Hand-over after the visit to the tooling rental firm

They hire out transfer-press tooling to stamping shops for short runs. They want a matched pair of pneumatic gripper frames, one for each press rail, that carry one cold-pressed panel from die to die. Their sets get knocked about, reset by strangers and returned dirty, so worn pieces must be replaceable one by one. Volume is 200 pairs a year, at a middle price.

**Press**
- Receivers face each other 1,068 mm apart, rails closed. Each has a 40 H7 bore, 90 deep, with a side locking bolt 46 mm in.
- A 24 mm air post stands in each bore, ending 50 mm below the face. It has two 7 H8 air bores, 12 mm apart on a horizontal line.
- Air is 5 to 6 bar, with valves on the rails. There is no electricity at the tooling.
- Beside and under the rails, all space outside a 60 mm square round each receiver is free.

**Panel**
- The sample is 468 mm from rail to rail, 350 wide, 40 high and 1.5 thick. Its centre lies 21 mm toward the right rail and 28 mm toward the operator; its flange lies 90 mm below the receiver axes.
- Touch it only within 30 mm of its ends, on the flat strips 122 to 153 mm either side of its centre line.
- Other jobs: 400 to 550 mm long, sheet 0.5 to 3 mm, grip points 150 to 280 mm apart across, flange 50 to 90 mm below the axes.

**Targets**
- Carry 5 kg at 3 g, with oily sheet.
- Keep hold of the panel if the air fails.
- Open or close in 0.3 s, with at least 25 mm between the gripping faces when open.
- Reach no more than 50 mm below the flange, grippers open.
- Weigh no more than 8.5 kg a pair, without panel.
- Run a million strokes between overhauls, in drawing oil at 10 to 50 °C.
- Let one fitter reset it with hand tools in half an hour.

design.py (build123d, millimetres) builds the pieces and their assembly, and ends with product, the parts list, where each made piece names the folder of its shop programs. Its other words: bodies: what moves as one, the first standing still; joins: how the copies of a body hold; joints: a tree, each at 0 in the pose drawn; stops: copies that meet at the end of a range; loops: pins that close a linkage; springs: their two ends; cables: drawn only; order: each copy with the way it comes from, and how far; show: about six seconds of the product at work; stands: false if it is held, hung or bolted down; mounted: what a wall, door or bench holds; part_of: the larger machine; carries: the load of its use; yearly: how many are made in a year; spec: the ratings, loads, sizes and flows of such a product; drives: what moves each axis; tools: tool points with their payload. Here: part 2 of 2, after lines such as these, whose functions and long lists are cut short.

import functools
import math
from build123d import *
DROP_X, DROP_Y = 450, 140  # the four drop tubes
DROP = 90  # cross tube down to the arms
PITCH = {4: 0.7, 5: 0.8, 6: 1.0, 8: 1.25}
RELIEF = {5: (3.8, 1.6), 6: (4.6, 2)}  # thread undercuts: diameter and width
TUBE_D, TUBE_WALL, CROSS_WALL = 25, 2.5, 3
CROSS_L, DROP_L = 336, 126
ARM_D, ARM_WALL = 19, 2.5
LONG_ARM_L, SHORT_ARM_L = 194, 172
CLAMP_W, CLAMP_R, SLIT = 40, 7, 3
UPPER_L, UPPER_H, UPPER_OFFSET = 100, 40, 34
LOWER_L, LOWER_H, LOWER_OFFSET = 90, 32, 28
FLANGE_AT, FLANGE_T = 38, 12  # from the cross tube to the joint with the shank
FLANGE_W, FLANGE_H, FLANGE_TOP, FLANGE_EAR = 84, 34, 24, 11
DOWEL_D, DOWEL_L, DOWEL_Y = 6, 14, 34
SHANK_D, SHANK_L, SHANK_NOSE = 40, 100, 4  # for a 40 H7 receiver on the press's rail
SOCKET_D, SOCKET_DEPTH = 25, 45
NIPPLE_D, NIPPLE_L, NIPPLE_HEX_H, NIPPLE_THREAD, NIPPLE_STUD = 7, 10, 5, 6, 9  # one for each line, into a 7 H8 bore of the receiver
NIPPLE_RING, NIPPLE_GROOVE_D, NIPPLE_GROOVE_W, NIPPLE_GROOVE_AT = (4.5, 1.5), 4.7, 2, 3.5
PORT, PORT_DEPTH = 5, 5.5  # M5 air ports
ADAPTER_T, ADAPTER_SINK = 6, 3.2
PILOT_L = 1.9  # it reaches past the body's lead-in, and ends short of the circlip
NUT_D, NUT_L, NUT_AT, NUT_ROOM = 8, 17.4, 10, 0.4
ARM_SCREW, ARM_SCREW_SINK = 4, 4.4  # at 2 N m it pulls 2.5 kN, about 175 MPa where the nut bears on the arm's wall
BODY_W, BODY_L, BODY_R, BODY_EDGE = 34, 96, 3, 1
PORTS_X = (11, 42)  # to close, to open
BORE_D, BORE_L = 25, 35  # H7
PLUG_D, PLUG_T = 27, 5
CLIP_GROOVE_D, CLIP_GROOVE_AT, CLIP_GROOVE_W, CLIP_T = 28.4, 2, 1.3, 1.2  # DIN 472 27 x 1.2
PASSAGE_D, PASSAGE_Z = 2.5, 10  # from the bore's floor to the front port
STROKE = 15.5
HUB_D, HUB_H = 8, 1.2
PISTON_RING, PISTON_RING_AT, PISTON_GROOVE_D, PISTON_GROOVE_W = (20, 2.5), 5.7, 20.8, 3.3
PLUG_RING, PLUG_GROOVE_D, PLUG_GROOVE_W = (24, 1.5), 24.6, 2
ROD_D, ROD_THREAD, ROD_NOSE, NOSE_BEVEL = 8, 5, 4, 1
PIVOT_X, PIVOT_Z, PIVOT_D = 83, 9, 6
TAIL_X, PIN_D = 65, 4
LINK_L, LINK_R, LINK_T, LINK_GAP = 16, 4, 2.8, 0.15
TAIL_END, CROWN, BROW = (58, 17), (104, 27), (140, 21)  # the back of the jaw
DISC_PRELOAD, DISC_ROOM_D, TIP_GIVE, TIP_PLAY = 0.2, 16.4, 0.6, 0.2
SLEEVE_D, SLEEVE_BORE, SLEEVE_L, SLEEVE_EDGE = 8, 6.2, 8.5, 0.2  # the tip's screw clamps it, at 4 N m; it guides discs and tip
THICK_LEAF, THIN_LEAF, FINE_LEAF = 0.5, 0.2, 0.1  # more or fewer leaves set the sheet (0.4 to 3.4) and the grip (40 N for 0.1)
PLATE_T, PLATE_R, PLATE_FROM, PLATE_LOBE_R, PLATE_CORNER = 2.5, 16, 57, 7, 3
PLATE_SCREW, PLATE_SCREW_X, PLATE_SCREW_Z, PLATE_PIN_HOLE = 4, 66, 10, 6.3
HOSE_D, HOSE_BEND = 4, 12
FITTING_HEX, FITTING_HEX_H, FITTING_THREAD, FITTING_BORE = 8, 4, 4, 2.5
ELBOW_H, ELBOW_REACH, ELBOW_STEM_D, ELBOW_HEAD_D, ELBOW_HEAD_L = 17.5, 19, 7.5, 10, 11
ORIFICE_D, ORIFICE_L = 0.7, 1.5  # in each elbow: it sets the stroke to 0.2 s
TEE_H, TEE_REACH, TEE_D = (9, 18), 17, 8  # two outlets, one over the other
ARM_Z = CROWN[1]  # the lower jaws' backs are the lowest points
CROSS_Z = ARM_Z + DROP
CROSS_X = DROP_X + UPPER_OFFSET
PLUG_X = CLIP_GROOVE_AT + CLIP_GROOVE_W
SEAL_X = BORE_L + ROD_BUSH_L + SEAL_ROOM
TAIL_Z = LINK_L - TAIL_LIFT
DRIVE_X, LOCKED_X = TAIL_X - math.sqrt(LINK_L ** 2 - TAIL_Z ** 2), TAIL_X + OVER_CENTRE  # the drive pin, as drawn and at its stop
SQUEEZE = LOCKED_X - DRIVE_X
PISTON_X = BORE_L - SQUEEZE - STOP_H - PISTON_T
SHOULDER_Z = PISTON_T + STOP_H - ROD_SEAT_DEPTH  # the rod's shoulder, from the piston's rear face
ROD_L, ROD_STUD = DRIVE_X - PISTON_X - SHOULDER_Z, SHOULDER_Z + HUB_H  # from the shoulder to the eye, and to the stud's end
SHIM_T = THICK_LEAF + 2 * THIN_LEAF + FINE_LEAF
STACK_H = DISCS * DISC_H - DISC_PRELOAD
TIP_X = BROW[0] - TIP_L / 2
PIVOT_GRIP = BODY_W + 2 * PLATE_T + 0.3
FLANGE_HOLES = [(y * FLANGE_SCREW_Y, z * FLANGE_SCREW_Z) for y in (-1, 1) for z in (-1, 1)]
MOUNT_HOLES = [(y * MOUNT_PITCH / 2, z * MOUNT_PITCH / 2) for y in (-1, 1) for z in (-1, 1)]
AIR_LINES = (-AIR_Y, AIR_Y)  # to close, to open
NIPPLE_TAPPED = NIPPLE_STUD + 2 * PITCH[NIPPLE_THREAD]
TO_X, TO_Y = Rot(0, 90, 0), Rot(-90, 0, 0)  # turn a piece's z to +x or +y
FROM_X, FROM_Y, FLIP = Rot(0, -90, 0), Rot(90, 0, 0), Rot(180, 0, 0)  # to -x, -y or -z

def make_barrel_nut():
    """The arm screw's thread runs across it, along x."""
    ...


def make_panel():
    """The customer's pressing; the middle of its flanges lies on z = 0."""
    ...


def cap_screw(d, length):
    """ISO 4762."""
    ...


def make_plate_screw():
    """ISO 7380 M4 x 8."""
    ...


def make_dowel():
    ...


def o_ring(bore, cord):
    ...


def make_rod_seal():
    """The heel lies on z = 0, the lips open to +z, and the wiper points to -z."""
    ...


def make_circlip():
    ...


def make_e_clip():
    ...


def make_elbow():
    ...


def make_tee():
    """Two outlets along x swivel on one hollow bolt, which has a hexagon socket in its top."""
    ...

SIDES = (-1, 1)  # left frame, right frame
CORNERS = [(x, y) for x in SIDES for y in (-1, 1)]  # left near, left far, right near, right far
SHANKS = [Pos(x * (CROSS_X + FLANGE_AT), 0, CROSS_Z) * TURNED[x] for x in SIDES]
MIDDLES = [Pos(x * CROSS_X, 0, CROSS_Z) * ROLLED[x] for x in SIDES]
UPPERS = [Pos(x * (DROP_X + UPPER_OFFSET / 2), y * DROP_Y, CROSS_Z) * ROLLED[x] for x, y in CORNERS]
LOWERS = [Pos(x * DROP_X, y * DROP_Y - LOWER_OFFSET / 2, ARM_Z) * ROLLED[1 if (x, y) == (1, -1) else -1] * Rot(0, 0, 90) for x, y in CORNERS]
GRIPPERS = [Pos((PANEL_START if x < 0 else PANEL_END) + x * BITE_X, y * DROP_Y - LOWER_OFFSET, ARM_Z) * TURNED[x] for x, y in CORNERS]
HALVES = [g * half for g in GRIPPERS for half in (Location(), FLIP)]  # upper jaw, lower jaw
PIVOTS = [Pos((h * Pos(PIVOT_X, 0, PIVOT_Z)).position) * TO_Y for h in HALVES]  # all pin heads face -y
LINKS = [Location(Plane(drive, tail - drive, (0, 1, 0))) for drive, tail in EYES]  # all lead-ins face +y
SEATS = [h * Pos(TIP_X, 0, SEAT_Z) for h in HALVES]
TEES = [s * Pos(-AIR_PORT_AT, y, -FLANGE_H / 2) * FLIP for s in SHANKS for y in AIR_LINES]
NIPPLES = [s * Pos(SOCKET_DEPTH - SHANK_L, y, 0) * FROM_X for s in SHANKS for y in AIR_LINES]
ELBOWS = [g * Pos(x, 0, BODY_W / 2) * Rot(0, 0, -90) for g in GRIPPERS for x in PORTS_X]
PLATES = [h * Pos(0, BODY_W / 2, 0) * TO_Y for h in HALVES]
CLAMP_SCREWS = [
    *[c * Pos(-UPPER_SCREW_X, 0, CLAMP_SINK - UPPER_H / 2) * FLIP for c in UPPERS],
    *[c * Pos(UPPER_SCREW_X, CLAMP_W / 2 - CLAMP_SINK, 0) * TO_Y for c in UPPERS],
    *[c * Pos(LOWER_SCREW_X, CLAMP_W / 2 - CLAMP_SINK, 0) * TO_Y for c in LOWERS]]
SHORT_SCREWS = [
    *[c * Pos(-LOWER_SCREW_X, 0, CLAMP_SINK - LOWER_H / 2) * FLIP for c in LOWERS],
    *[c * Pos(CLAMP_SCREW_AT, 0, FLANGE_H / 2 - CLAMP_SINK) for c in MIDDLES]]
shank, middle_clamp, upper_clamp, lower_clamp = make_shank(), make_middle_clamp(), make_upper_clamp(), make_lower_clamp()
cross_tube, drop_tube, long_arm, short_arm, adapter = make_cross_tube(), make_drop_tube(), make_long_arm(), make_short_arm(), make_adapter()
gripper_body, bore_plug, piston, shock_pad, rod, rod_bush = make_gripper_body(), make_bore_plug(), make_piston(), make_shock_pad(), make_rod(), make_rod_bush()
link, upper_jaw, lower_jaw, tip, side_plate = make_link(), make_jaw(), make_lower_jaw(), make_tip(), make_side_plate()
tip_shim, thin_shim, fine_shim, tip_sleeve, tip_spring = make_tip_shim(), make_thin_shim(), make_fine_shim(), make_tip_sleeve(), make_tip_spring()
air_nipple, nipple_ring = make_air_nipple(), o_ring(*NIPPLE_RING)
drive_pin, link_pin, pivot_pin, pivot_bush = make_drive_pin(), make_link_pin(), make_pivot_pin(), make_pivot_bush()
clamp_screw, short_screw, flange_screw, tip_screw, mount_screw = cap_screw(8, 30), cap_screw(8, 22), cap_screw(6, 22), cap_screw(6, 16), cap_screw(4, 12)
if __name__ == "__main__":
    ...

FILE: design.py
    plate_screw, dowel, circlip, e_clip = make_plate_screw(), make_dowel(), make_circlip(), make_e_clip()
    barrel_nut, arm_screw = make_barrel_nut(), cap_screw(4, 16)
    piston_ring, plug_ring, rod_seal, elbow, tee = o_ring(*PISTON_RING), o_ring(*PLUG_RING), make_rod_seal(), make_elbow(), make_tee()
    assembly = Compound(children=[
        *[s * shank for s in SHANKS],  # Shank
        *[m * middle_clamp for m in MIDDLES],  # Middle clamp
        *[s * Pos(-DOWEL_L / 2, y, 0) * TO_X * dowel for s in SHANKS for y in (-DOWEL_Y, DOWEL_Y)],  # Dowel
        *[s * Pos(FLANGE_T, y, z) * TO_X * flange_screw for s in SHANKS for y, z in FLANGE_HOLES],  # Flange screw
        *[t * tee for t in TEES],  # Tee
        *[n * air_nipple for n in NIPPLES],  # Air nipple
        *[n * Pos(0, 0, NIPPLE_HEX_H + NIPPLE_L - NIPPLE_GROOVE_AT) * nipple_ring for n in NIPPLES],  # Nipple seal
        *[Pos(x * CROSS_X, -CROSS_L / 2, CROSS_Z) * TO_Y * cross_tube for x in SIDES],  # Cross tube
        *[c * upper_clamp for c in UPPERS],  # Upper clamp
        *[Pos(x * DROP_X, y * DROP_Y, CROSS_Z + UPPER_H / 2 - DROP_L) * drop_tube for x, y in CORNERS],  # Drop tube
        *[c * lower_clamp for c in LOWERS],  # Lower clamp
        *[s * clamp_screw for s in CLAMP_SCREWS],  # Clamp screw
        *[s * short_screw for s in SHORT_SCREWS],  # Short clamp screw
        *[g * Pos(-ADAPTER_T, 0, 0) * FROM_X * long_arm for g in GRIPPERS[:2]],  # Long arm
        *[g * Pos(-ADAPTER_T, 0, 0) * FROM_X * short_arm for g in GRIPPERS[2:]],  # Short arm
        *[g * adapter for g in GRIPPERS],  # Adapter
        *[g * Pos(-ADAPTER_T - NUT_AT, 0, 0) * TO_Y * barrel_nut for g in GRIPPERS],  # Barrel nut
        *[g * Pos(PILOT_L - ARM_SCREW_SINK, 0, 0) * TO_X * arm_screw for g in GRIPPERS],  # Arm screw
        *[g * Pos(ADAPTER_SINK - ADAPTER_T, y, z) * FROM_X * mount_screw for g in GRIPPERS for y, z in MOUNT_HOLES],  # Adapter screw
        *[g * gripper_body for g in GRIPPERS],  # Gripper body
        *[e * elbow for e in ELBOWS],  # Elbow
        *[g * Pos(PLUG_X - CLIP_T, 0, 0) * TO_X * circlip for g in GRIPPERS],  # Circlip
        *[g * Pos(PLUG_X, 0, 0) * TO_X * bore_plug for g in GRIPPERS],  # Bore plug
        *[g * Pos(PLUG_X + PLUG_T / 2, 0, 0) * TO_X * plug_ring for g in GRIPPERS],  # Plug seal
        *[g * Pos(BORE_L, 0, 0) * TO_X * rod_bush for g in GRIPPERS],  # Rod bush
        *[g * Pos(SEAL_X, 0, 0) * FROM_X * rod_seal for g in GRIPPERS],  # Rod seal
        *[g * Pos(PISTON_X, 0, 0) * TO_X * piston for g in GRIPPERS],  # Piston
        *[g * Pos(PISTON_X + PISTON_RING_AT, 0, 0) * TO_X * piston_ring for g in GRIPPERS],  # Piston seal
        *[g * Pos(PISTON_X, 0, 0) * FROM_X * shock_pad for g in GRIPPERS],  # Shock pad
        *[g * Pos(PISTON_X + SHOULDER_Z, 0, 0) * TO_X * rod for g in GRIPPERS],  # Rod
        *[g * Pos(DRIVE_X, 0, 0) * TO_Y * drive_pin for g in GRIPPERS],  # Drive pin
        *[place * link for place in LINKS],  # Link
        *[h * Pos(TAIL_X, 0, TAIL_Z) * TO_Y * link_pin for h in HALVES],  # Link pin
        *[g * upper_jaw for g in GRIPPERS],  # Jaw
        *[g * FLIP * lower_jaw for g in GRIPPERS],  # Lower jaw
        *[p * pivot_bush for p in PIVOTS],  # Pivot bush
        *[p * Pos(0, 0, -BODY_W / 2 - PLATE_T) * pivot_pin for p in PIVOTS],  # Pivot pin
        *[p * Pos(0, 0, PIVOT_GRIP - BODY_W / 2 - PLATE_T) * e_clip for p in PIVOTS],  # E-clip
        *[s * tip_spring for s in SEATS],  # Tip spring
        *[s * tip_sleeve for s in SEATS],  # Tip sleeve
        *[s * FLIP * tip_shim for s in SEATS],  # Tip shim
        *[s * Pos(0, 0, -THICK_LEAF - k * THIN_LEAF) * FLIP * thin_shim for s in SEATS for k in (0, 1)],  # Thin shim
        *[s * Pos(0, 0, FINE_LEAF - SHIM_T) * FLIP * fine_shim for s in SEATS],  # Fine shim
        *[s * Pos(0, 0, -SHIM_T) * FLIP * tip for s in SEATS],  # Tip
        *[s * Pos(0, 0, SLEEVE_L) * tip_screw for s in SEATS],  # Tip screw
        *[p * side_plate for p in PLATES],  # Side plate
        *[p * Pos(PLATE_SCREW_X, z, PLATE_T) * plate_screw for p in PLATES for z in (-PLATE_SCREW_Z, PLATE_SCREW_Z)],  # Plate screw
        Pos(0, -LOWER_OFFSET, ARM_Z) * make_panel(),  # Panel-1
    ])


# ---------------------------------------------------------------- The product
def made(name, material, finish, **more):
    return {name: {"folder": name.lower().replace(" ", "_"), "material": material, "finish": finish, **more}}


def thread(male, d, start, end):
    return {"male": male, "d": d, "pitch": PITCH[d], "from": start, "to": end}


AL, HARD_AL, ALLOY, BEARING_STEEL = "aluminium 6061-T6", "aluminium 7075-T6", "alloy steel 42CrMo4", "bearing steel 100Cr6"
BOLT_STEEL = "bolt steel 23MnB4"
BRIGHT, COPPER, GREEN, BLACK = "anodised aluminium", "#e0c6b6 anodised aluminium", "#24594a anodised aluminium", "blackened steel"
PIECES = {
    **made("Shank", HARD_AL, BRIGHT, threads=[thread(False, NIPPLE_THREAD, [SOCKET_DEPTH - SHANK_L, y, 0], [SOCKET_DEPTH - SHANK_L + NIPPLE_TAPPED, y, 0]) for y in AIR_LINES]),
    **made("Cross tube", AL, BRIGHT), **made("Drop tube", AL, BRIGHT),
    **made("Long arm", AL, BRIGHT), **made("Short arm", AL, BRIGHT), **made("Adapter", AL, BRIGHT),
    **made("Middle clamp", AL, COPPER), **made("Upper clamp", AL, COPPER), **made("Lower clamp", AL, COPPER),
    **made("Gripper body", HARD_AL, GREEN), **made("Bore plug", AL, BRIGHT), **made("Shock pad", "rubber FKM", "black rubber"),
    **made("Piston", AL, BRIGHT, threads=[thread(False, ROD_THREAD, [0, 0, -HUB_H], [0, 0, SHOULDER_Z])]),
    **made("Rod", "steel C45", "chrome", threads=[thread(True, ROD_THREAD, [0, 0, -RELIEF[ROD_THREAD][1]], [0, 0, -ROD_STUD])]),
    **made("Lower jaw", ALLOY, BLACK), **made("Barrel nut", ALLOY, BLACK),  # the nut hardened and tempered to yield at 900 MPa
    **made("Rod bush", "phosphor bronze", "bronze"), **made("Pivot bush", "phosphor bronze", "bronze"),
    **made("Link", ALLOY, BLACK), **made("Jaw", ALLOY, BLACK), **made("Tip", "case-hardening steel 16MnCr5", BLACK), **made("Side plate", "spring steel", BLACK),
    **made("Drive pin", BEARING_STEEL, BLACK), **made("Link pin", BEARING_STEEL, BLACK), **made("Pivot pin", BEARING_STEEL, BLACK),
    **made("Tip shim", "spring steel", BLACK), **made("Thin shim", "spring steel", BLACK), **made("Fine shim", "spring steel", BLACK), **made("Tip sleeve", BEARING_STEEL, BLACK),
    **made("Air nipple", "brass C360", "brass", threads=[thread(True, NIPPLE_THREAD, [0, 0, -RELIEF[NIPPLE_THREAD][1]], [0, 0, -NIPPLE_STUD])]),
    "Panel": {"bought": "stamped steel panel 1.5 mm, the customer's workpiece", "material": "galvanised steel DX51D", "finish": "#b4b6b6 zinc steel", "prop": True},
    # The copper-plated screws are class 8.8, the black ones 12.9. All but the clamp screws take medium threadlocker.
    "Clamp screw": {"bought": "ISO4762 M8x30", "material": BOLT_STEEL, "finish": "copper"},
    "Short clamp screw": {"bought": "ISO4762 M8x22", "material": BOLT_STEEL, "finish": "copper"},
    "Flange screw": {"bought": "ISO4762 M6x22", "material": BOLT_STEEL, "finish": "copper"},
    "Tip screw": {"bought": "ISO4762 M6x16", "finish": BLACK},
    "Adapter screw": {"bought": "ISO4762 M4x12", "finish": BLACK},
    "Plate screw": {"bought": "ISO7380 M4x8", "finish": BLACK},
    "Dowel": {"bought": "ISO2338 6x14"},
    "E-clip": {"bought": "DIN6799 4", "finish": BLACK},
    "Arm screw": {"bought": "ISO4762 M4x16", "finish": BLACK},
    "Circlip": {"bought": "bore circlip DIN 472 27 x 1.2, groove 28.4 x 1.3", "material": "spring steel", "finish": "blackened spring steel", "grams": 1.6, "flexible": True},
    "Piston seal": {"bought": "ORING 20x2.5", "material": "rubber FKM"},
    "Plug seal": {"bought": "ORING 24x1.5", "material": "rubber FKM"},
    "Nipple seal": {"bought": "ORING 4.5x1.5", "material": "rubber FKM"},
    "Rod seal": {"bought": "pneumatic rod seal with wiper 8 x 14 x 4, FKM U-cup, snap-in, 16 bar", "material": "rubber FKM", "finish": "brown rubber", "grams": 0.7},
    "Tip spring": {"bought": "disc spring DIN 2093 A, 16 x 8.2 x 0.9, 1010 N, stack of 4 in series, graded to a free length of 5", "material": "spring steel", "finish": BLACK, "grams": 4.2},
    "Elbow": {"bought": "push-in elbow M5 with fixed 0.7 orifice, 4 mm tube, all metal, swivelling, 10 bar", "material": "brass", "finish": "#24594a paint", "grams": 8,
              "threads": [thread(True, PORT, [0, 0, 0], [0, 0, -FITTING_THREAD])]},
    "Tee": {"bought": "push-in double banjo M5, two outlets for 4 mm tube, all metal, swivelling, 10 bar", "material": "brass", "finish": "nickel", "grams": 15,
            "threads": [thread(True, PORT, [0, 0, 0], [0, 0, -FITTING_THREAD])]},
}


def copies(name, k, each=1):
    """The names of the k-th set of copies of a piece, counted from 0."""
    return [f"{name}-{k * each + i + 1}" for i in range(each)]


def one(name, k):
    return f"{name}-{k + 1}"


def spot(place, x=0, y=0, z=0):
    return [round(v, 3) for v in (place * Pos(x, y, z)).position]


def way(place, x=0, y=0, z=0):
    return [round(b - a, 4) for a, b in zip(place.position, (place * Pos(x, y, z)).position)]


def put(names, direction=None, travel=None):
    step = {"put": [names] if isinstance(names, str) else names}
    return step if direction is None else {**step, "from": direction, "travel": travel}


def screw(piece, places, k):
    return put(one(piece, k), way(places[k], z=1), 45)


def jaw_swing(back):
    """How far a jaw has opened when the piston has gone back so far, in degrees."""
    span = Vector(DRIVE_X - back - PIVOT_X, -PIVOT_Z)
    lever = Vector(TAIL_X - PIVOT_X, TAIL_Z - PIVOT_Z)
    corner = math.acos((span.length ** 2 + lever.length ** 2 - LINK_L ** 2) / (2 * span.length * lever.length))
    return abs(span.get_angle(lever)) - math.degrees(corner)


FRAMES, STATIONS = ["left", "right"], ["left near", "left far", "right near", "right far"]
JAWS = [f"{station} {half}" for station in STATIONS for half in ("upper", "lower")]
ARMS = [one("Long arm", 0), one("Long arm", 1), one("Short arm", 0), one("Short arm", 1)]
JAW_COPIES = [one(piece, k) for k in range(len(STATIONS)) for piece in ("Jaw", "Lower jaw")]
OPEN = STROKE - SQUEEZE
JAW_RANGE = [math.floor(jaw_swing(-SQUEEZE)), math.ceil(jaw_swing(OPEN))]
CROSS_TRAVEL = DROP_Y - (CLAMP_W + FLANGE_W) / 2
WITHDRAW, CARRY = 45, (60, 45)  # clear of the panel's ends; along and up with it
THRUST = math.pi / 4 * BORE_D ** 2 / 10  # N a bar, closing; a tenth less opening
WORKING_BAR, MOST_BAR, GRIP_FORCE, STROKE_TIME = 5, 6, 380, 0.2
bodies, joins, joints, loops, stops, drives, springs, order = {"shanks": []}, [], [], [], [], [], [], []
X, Y, Z, NEAR = [1, 0, 0], [0, 1, 0], [0, 0, 1], [0, -1, 0]

for f, name in enumerate(FRAMES):
    bodies[f"{name} cross tube"] = [one("Cross tube", f)]
    joints.append({"name": f"{name} cross", "type": "turn-slide", "on": "shanks", "moves": f"{name} cross tube", "at": spot(MIDDLES[f]), "axis": Y,
                   "range": {"slide": [-CROSS_TRAVEL, CROSS_TRAVEL], "turn": [-180, 180]}, "holds_by": [one("Middle clamp", f), one("Cross tube", f)]})
    joins += [[nipple, one("Shank", f), "glue"] for nipple in copies("Air nipple", f, 2)]  # thread sealant
    stops += [{"joint": f"{name} cross.slide", "at": at, "between": [clamp, one("Middle clamp", f)]} for at, clamp in zip((CROSS_TRAVEL, -CROSS_TRAVEL), copies("Upper clamp", f, 2))]

for k, (name, g, (side, row)) in enumerate(zip(STATIONS, GRIPPERS, CORNERS)):
    clamp_body, tube_body, arm_body, piston_body = f"{name} clamp", f"{name} drop tube", f"{name} gripper", f"{name} piston"
    free = DROP_X - CLAMP_W / 2 - abs(g.position.X) - ADAPTER_T  # arm between clamp and adapter
    inward, outward = free - 1, (LONG_ARM_L if side < 0 else SHORT_ARM_L) - free - CLAMP_W
    bodies[clamp_body] = [one("Upper clamp", k), one("Clamp screw", k), one("Clamp screw", k + 4)]
    bodies[tube_body] = [one("Drop tube", k), one("Lower clamp", k), one("Clamp screw", k + 8), one("Short clamp screw", k)]
    bodies[arm_body] = [ARMS[k], *[one(n, k) for n in ("Adapter", "Barrel nut", "Arm screw", "Gripper body", "Circlip", "Bore plug", "Plug seal", "Rod bush", "Rod seal")],
                        *[c for n in ("Elbow", "Side plate", "Pivot pin", "E-clip") for c in copies(n, k, 2)], *copies("Adapter screw", k, 4), *copies("Plate screw", k, 4)]
    bodies[piston_body] = [one(n, k) for n in ("Piston", "Piston seal", "Shock pad", "Rod", "Drive pin")]
    joins += [[one("Drop tube", k), one("Lower clamp", k), "clamp"],  # it can be set too, about and along the drop joint's own axis
              [one("Adapter", k), ARMS[k], "clamp"],  # by the arm screw and its barrel nut
              [one("Rod bush", k), one("Gripper body", k), "press"], [one("Shock pad", k), one("Piston", k), "press"],
              *[[pin, one("Gripper body", k), "press"] for pin in copies("Pivot pin", k, 2)],
              [one("Piston", k), one("Rod", k), "glue"]]  # 2 N m and medium threadlocker, which also seals the thread
    joints += [
        # Inward the clamp meets the middle clamp; outward the range ends flush, though it slides right off the tube
        {"name": f"{name} spread", "type": "turn-slide", "on": f"{FRAMES[k // 2]} cross tube", "moves": clamp_body, "at": [side * CROSS_X, row * DROP_Y, CROSS_Z], "axis": [0, row, 0],
         "range": {"slide": [-CROSS_TRAVEL, (CROSS_L - CLAMP_W) / 2 - DROP_Y], "turn": [-180, 180]}, "holds_by": [one("Upper clamp", k), one("Cross tube", k // 2)]},
        {"name": f"{name} drop", "type": "turn-slide", "on": clamp_body, "moves": tube_body, "at": [side * DROP_X, row * DROP_Y, CROSS_Z], "axis": Z,
         "range": {"slide": [-UPPER_H / 4, DROP - (UPPER_H + LOWER_H) / 2], "turn": [-180, 180]}, "after": {f"{name} arm.slide": -min(inward, 60) if side < 0 else -WITHDRAW}, "comes_out": True,
         "holds_by": [one("Upper clamp", k), one("Drop tube", k)]},
        {"name": f"{name} arm", "type": "turn-slide", "on": tube_body, "moves": arm_body, "at": [side * DROP_X, *spot(g)[1:]], "axis": way(g, x=1),
         "range": {"slide": [-inward, outward], "turn": [-180, 180]}, "comes_out": True, "holds_by": [one("Lower clamp", k), ARMS[k]]},
        {"name": f"{name} grip", "type": "slide", "on": arm_body, "moves": piston_body, "at": spot(g, BORE_L), "axis": way(g, x=-1), "range": [-SQUEEZE, OPEN]}]
    stops += [{"joint": f"{name} grip", "at": -SQUEEZE, "between": [one("Piston", k), one("Rod bush", k)]},
              {"joint": f"{name} grip", "at": OPEN, "between": [one("Shock pad", k), one("Bore plug", k)]}]
    drives.append({"joint": f"{name} grip", "by": [one("Gripper body", k), one("Piston", k)],
                   "rated": round(WORKING_BAR * THRUST), "peak": round(MOST_BAR * THRUST), "speed": round(STROKE / STROKE_TIME)})

for j, (name, h, seat) in enumerate(zip(JAWS, HALVES, SEATS)):
    station, jaw_body, link_body, tip_body = STATIONS[j // 2], f"{name} jaw", f"{name} link", f"{name} tip"
    bodies[jaw_body] = [JAW_COPIES[j], one("Pivot bush", j), one("Tip spring", j)]
    bodies[tip_body] = [*[one(n, j) for n in ("Tip", "Tip shim", "Fine shim", "Tip sleeve", "Tip screw")], *copies("Thin shim", j, 2)]
    bodies[link_body] = [*copies("Link", j, 2), one("Link pin", j)]
    joins += [[one("Pivot bush", j), JAW_COPIES[j], "press"], *[[one("Link pin", j), link, "press"] for link in copies("Link", j, 2)]]
    joints += [{"name": jaw_body, "type": "hinge", "on": f"{station} gripper", "moves": jaw_body, "at": spot(h, PIVOT_X, 0, PIVOT_Z), "axis": way(h, y=-1), "range": JAW_RANGE},
               {"name": link_body, "type": "hinge", "on": f"{station} piston", "moves": link_body, "at": spot(h, DRIVE_X), "axis": way(h, y=1)},
               {"name": tip_body, "type": "slide", "on": jaw_body, "moves": tip_body, "at": spot(seat), "axis": way(seat, z=1), "range": [0, TIP_GIVE]}]
    loops.append({"between": [link_body, jaw_body], "at": spot(h, TAIL_X, 0, TAIL_Z), "axis": Y})
    stops += [{"joint": tip_body, "at": at, "between": [one(piece, j), JAW_COPIES[j]]} for at, piece in ((0, "Tip screw"), (TIP_GIVE, "Tip shim"))]
    springs.append({"copy": one("Tip spring", j), "from": [tip_body, spot(seat)], "to": [jaw_body, spot(seat, z=STACK_H)]})

# Order of assembly
for k, (name, g, (side, _)) in enumerate(zip(STATIONS, GRIPPERS, CORNERS)):
    rear, front, upper, lower = way(g, x=-1), way(g, x=1), 2 * k, 2 * k + 1
    near_plate, far_plate = (lower, upper) if side < 0 else (upper, lower)
    steps = [
        put(one("Gripper body", k)), put(one("Rod bush", k), rear, 50), put(one("Rod seal", k), front, 60), put(one("Rod", k), front, 80),
        {"group": f"{name} piston", "steps": [put(one("Piston", k)), put(one("Piston seal", k), front, 10), put(one("Shock pad", k), rear, 5)]},
        put(f"@{name} piston", rear, 45),
        {"group": f"{name} plug", "steps": [put(one("Bore plug", k)), put(one("Plug seal", k), rear, 6)]},
        put(f"@{name} plug", rear, 15), put(one("Circlip", k), rear, 10),
        put(one("Side plate", near_plate), NEAR, 10), put(copies("Plate screw", near_plate, 2), NEAR, 15)]
    for j in (lower, upper):  # each jaw is pinned as it goes in; its links are one stiff pair, which straddles the rod's tongue
        up, down = way(HALVES[j], z=1), way(HALVES[j], z=-1)
        pack = [one("Tip spring", j), one("Tip sleeve", j), one("Tip shim", j), *copies("Thin shim", j, 2), one("Fine shim", j), one("Tip", j)]
        steps += [{"group": f"{JAWS[j]} jaw", "steps": [
            put(JAW_COPIES[j]), put(one("Pivot bush", j), Y, 20), *[put(piece, down, 20) for piece in pack], put(one("Tip screw", j), up, 25),
            put(copies("Link", j, 2), down, 25), put(one("Link pin", j), Y, 20)]}, put(f"@{JAWS[j]} jaw", up, 40), put(one("Pivot pin", j), NEAR, 50)]
    steps += [
        put(one("Drive pin", k), Y, 40), put(one("Side plate", far_plate), Y, 10), put(copies("Plate screw", far_plate, 2), Y, 15),
        put(copies("E-clip", k, 2), way(PIVOTS[0], x=-1), 10), *[put(e, Z, 15) for e in copies("Elbow", k, 2)],
        {"group": f"{name} arm", "steps": [put(ARMS[k]), put(one("Adapter", k), front, 35), put(one("Barrel nut", k), way(g, y=1), 25), put(one("Arm screw", k), front, 25)]},
        put(f"@{name} arm", rear, 10), put(copies("Adapter screw", k, 4), rear, 20)]
    order.append({"group": f"{name} gripper", "steps": steps})
for f, name in enumerate(FRAMES):
    inward, outward = way(SHANKS[f], x=1), way(SHANKS[f], x=-1)
    steps = [put(one("Shank", f))]
    for n in (2 * f, 2 * f + 1):
        steps += [{"group": f"nipple {n + 1}", "steps": [put(one("Air nipple", n)), put(one("Nipple seal", n), outward, 8)]},
                  put(f"@nipple {n + 1}", outward, 60), put(one("Tee", n), [0, 0, -1], 15)]
    steps += [put(copies("Dowel", f, 2), inward, 15), put(one("Middle clamp", f), inward, 15), put(copies("Flange screw", f, 4), inward, 30),
              put(one("Cross tube", f), Y, CROSS_L), screw("Short clamp screw", SHORT_SCREWS, f + 4)]
    for k in (2 * f, 2 * f + 1):
        steps += [put(one("Upper clamp", k), [0, CORNERS[k][1], 0], 55), screw("Clamp screw", CLAMP_SCREWS, k),
                  put(one("Drop tube", k), Z, DROP_L + 5), screw("Clamp screw", CLAMP_SCREWS, k + 4),
                  put(one("Lower clamp", k), [0, 0, -1], 40), screw("Clamp screw", CLAMP_SCREWS, k + 8),
                  put(f"@{STATIONS[k]} gripper", inward, 110), screw("Short clamp screw", SHORT_SCREWS, k)]
    order.append({"group": f"{name} frame", "steps": steps})
order += [put("@left frame"), put("Panel-1", X, 40), put("@right frame", X, 40)]


def every(joint, value, of=STATIONS):
    return {f"{name} {joint}": value for name in of}


def swung(share):
    """The right frame swung up and apart, and its grippers rolled, as when it is set for another pressing."""
    right = STATIONS[2:]
    return {"right cross.turn": 20 * share, **every("arm.turn", 90 * share, right), **every("spread.slide", -30 * share, right),
            **{f"{name} drop.turn": -25 * row * share for name, (_, row) in zip(right, CORNERS[2:])}}


def withdrawn(share):
    """The open jaws drawn off the panel."""
    return {**every("arm.slide", -WITHDRAW * share), "panel": WITHDRAW * share}


def squeezed(share):
    """The last of the closing stroke: the tips stay on the sheet and give as the jaws go on."""
    give = -math.radians(jaw_swing(-SQUEEZE * share)) * (BROW[0] - PIVOT_X)
    return {**every("grip", -SQUEEZE * share), **every("tip", round(give, 2), JAWS)}


def carried(share):
    return {**every("cross.slide", CARRY[0] * share, FRAMES), **every("drop.slide", CARRY[1] * share)}


show = [{"move": move, "seconds": seconds} for move, seconds in (
    (every("grip", OPEN), 0.5), (withdrawn(1), 0.6), (swung(1), 1), (swung(0), 1),
    (withdrawn(0), 0.6), (every("grip", 0), 0.4), *[(squeezed(k / 3), 0.1) for k in (1, 2, 3)], (carried(1), 1.1), (carried(0), 1.1))]
# The panel lies in the jaws and goes where they go. It can be drawn out of them once they are open and the right frame is out of its way.
bodies["panel"] = ["Panel-1"]
joints.append({"name": "panel", "type": "slide", "on": "left near gripper", "moves": "panel", "at": spot(GRIPPERS[0], TIP_X), "axis": X, "range": [0, 1000], "loose": True,
               "after": {**every("grip", OPEN), **every("arm.slide", -WITHDRAW, STATIONS[2:]), "right cross.turn": 180}})


def bent(corners):
    """A hose's points and headings: straight from corner to corner, and round each on its bend radius."""
    spots = [Vector(at) for _, at in corners]
    runs = [(b - a).normalized() for a, b in zip(spots, spots[1:])]
    points = [(corners[0][0], spots[0], runs[0])]
    for (body, _), at, before, after in zip(corners[1:], spots[1:], runs, runs[1:]):
        lead = HOSE_BEND * math.tan(math.radians(before.get_angle(after) / 2))
        points += [(body, at - before * lead, before), (body, at + after * lead, after)]
    points.append((corners[-1][0], spots[-1], runs[-1]))
    return [[body, list(at), list(heading)] for body, at, heading in points]


def hose(k, line):
    """From a tee under the shank, along cross tube, drop tube and arm, to an elbow. Line 0 closes, line 1 opens."""
    (side, row), arm_y, tee_place, elbow_place = CORNERS[k], GRIPPERS[k].position.Y, TEES[k // 2 * 2 + line], ELBOWS[2 * k + line]
    cross, clamp, drop, gripper = f"{FRAMES[k // 2]} cross tube", *[f"{STATIONS[k]} {body}" for body in ("clamp", "drop tube", "gripper")]
    apart, beside, seated = (line - 0.5) * (HOSE_D + 1), (TUBE_D + HOSE_D + 1) / 2, ELBOW_HEAD_L - 1
    lower = row == side  # this station takes the tees' lower outlets, where line 1 dips under line 0
    outlet, inlet = Vector(spot(tee_place, TEE_REACH, 0, TEE_H[lower])), Vector(spot(elbow_place, ELBOW_REACH, 0, ELBOW_H))
    lane, dip = side * (CROSS_X + apart), HOSE_D + 2 if lower and line else 0
    x, y, bow_y = side * (DROP_X + apart), row * (DROP_Y - beside), inlet.Y + side * (HOSE_BEND + HOSE_D + apart)
    level = (ARM_Z + 23 if side < 0 else inlet.Z - 2) - apart
    corners = [("shanks", outlet + Vector(side * seated, 0, 0)), *[("shanks", outlet - Vector(side * HOSE_D, 0, 0))] * bool(dip)]
    corners += [
        ("shanks", (lane, outlet.Y, outlet.Z - dip)), ("shanks", (lane, row * 30, outlet.Z - dip)),
        (cross, (lane, row * 56, CROSS_Z - beside)), (cross, (lane, row * (88 + apart), CROSS_Z - beside)),
        (clamp, (x, y, CROSS_Z - 29 + apart)), (drop, (x, y, level)), (drop, (x - side * 24, y, level))]
    if side < 0:  # the left elbows point to -y: along the arm's top, and out to that side
        over = ARM_Z + (ARM_D + HOSE_D + 1) / 2
        corners += [(gripper, (x + 60, arm_y - apart, over)), (gripper, (x + 88, arm_y - apart, over)), (gripper, (x + 112, bow_y, inlet.Z))]
    else:
        corners.append((gripper, (DROP_X - 60, bow_y, level)))
    corners += [(gripper, (inlet.X, bow_y, inlet.Z)), (gripper, inlet - Vector(0, side * seated, 0))]
    return {"d": HOSE_D, "finish": "clear", "through": bent(corners)}


def air(inlet, outlet, bore):
    return {"of": "air", "bar": MOST_BAR, "in": inlet, "out": outlet, "bore": bore}

CHAMBERS = ((PORTS_X[0], 0, BORE_D / 2 - 1), (BORE_L + 1, 0, PASSAGE_Z))  # behind the piston, and the way to its front
flows = [air(spot(n, z=NIPPLE_HEX_H + NIPPLE_L - 1), spot(t, TEE_REACH - 1, 0, TEE_H[-1]), 2) for n, t in zip(NIPPLES[:2], TEES)]
flows += [air(spot(e, ELBOW_REACH - 1, 0, ELBOW_H), spot(GRIPPERS[0], *chamber), ORIFICE_D) for e, chamber in zip(ELBOWS, CHAMBERS)]

product = {
    "name": "Press-transfer gripper tooling", "yearly": 200, "part_of": "transfer press", "stands": False, "mounted": ["Shank-1", "Shank-2"],
    "pieces": PIECES, "bodies": bodies, "joins": joins, "joints": joints, "loops": loops, "stops": stops, "drives": drives, "springs": springs, "order": order, "show": show,
    "tools": [{"on": one("Gripper body", k), "at": spot(g, TIP_X), "payload_kg": 1.25} for k, g in enumerate(GRIPPERS)],
    "carries": [{"on": [one("Tip", j) for j in (1, 3, 5, 7)], "newtons": 150}],  # 5 kg at 3 g
    # Supply: air at 3 to 6 bar, 0.1 litre a gripper and cycle, from a 5/2 double-solenoid valve on each of the press's rails.
    # The grip is shimmed to the supply: 380 N for 5 bar or more, which still opens at 4 bar; 250 N for 3 bar, with 0.3 less of shims.
    # Close: receiver, one nipple and its drilling, tee, two hoses, rear elbows, behind the pistons.
    # Open: receiver, the other nipple and its drilling, tee, two hoses, front elbows, before the pistons.
    # The tooling has no electrics; the M5 holes in the grippers' sides take a part-present sensor where the press asks for one.
    # The hoses are cut to length for each setting and tied to the tubes; the ties are left out
    "cables": [hose(k, line) for k in range(4) for line in (0, 1)],
    "spec": {
        "grams": 7400,
        # The jaws open 46 degrees between them. They push only in the last 2.4 of the stroke, where the toggle is nearly straight; until then they swing free
        "work": [{"drive": "left near grip", "by": "fluid", "out": "left near upper jaw", "travel": 23, "newtons": GRIP_FORCE * (TIP_X - PIVOT_X), "rated": round(WORKING_BAR * THRUST)}],
        "flows": flows,
        "loads": [{"in": "Gripper body-1", "bar": MOST_BAR}, {"on": "Tip-1", "newtons": GRIP_FORCE, "way": Z}],
    },
}
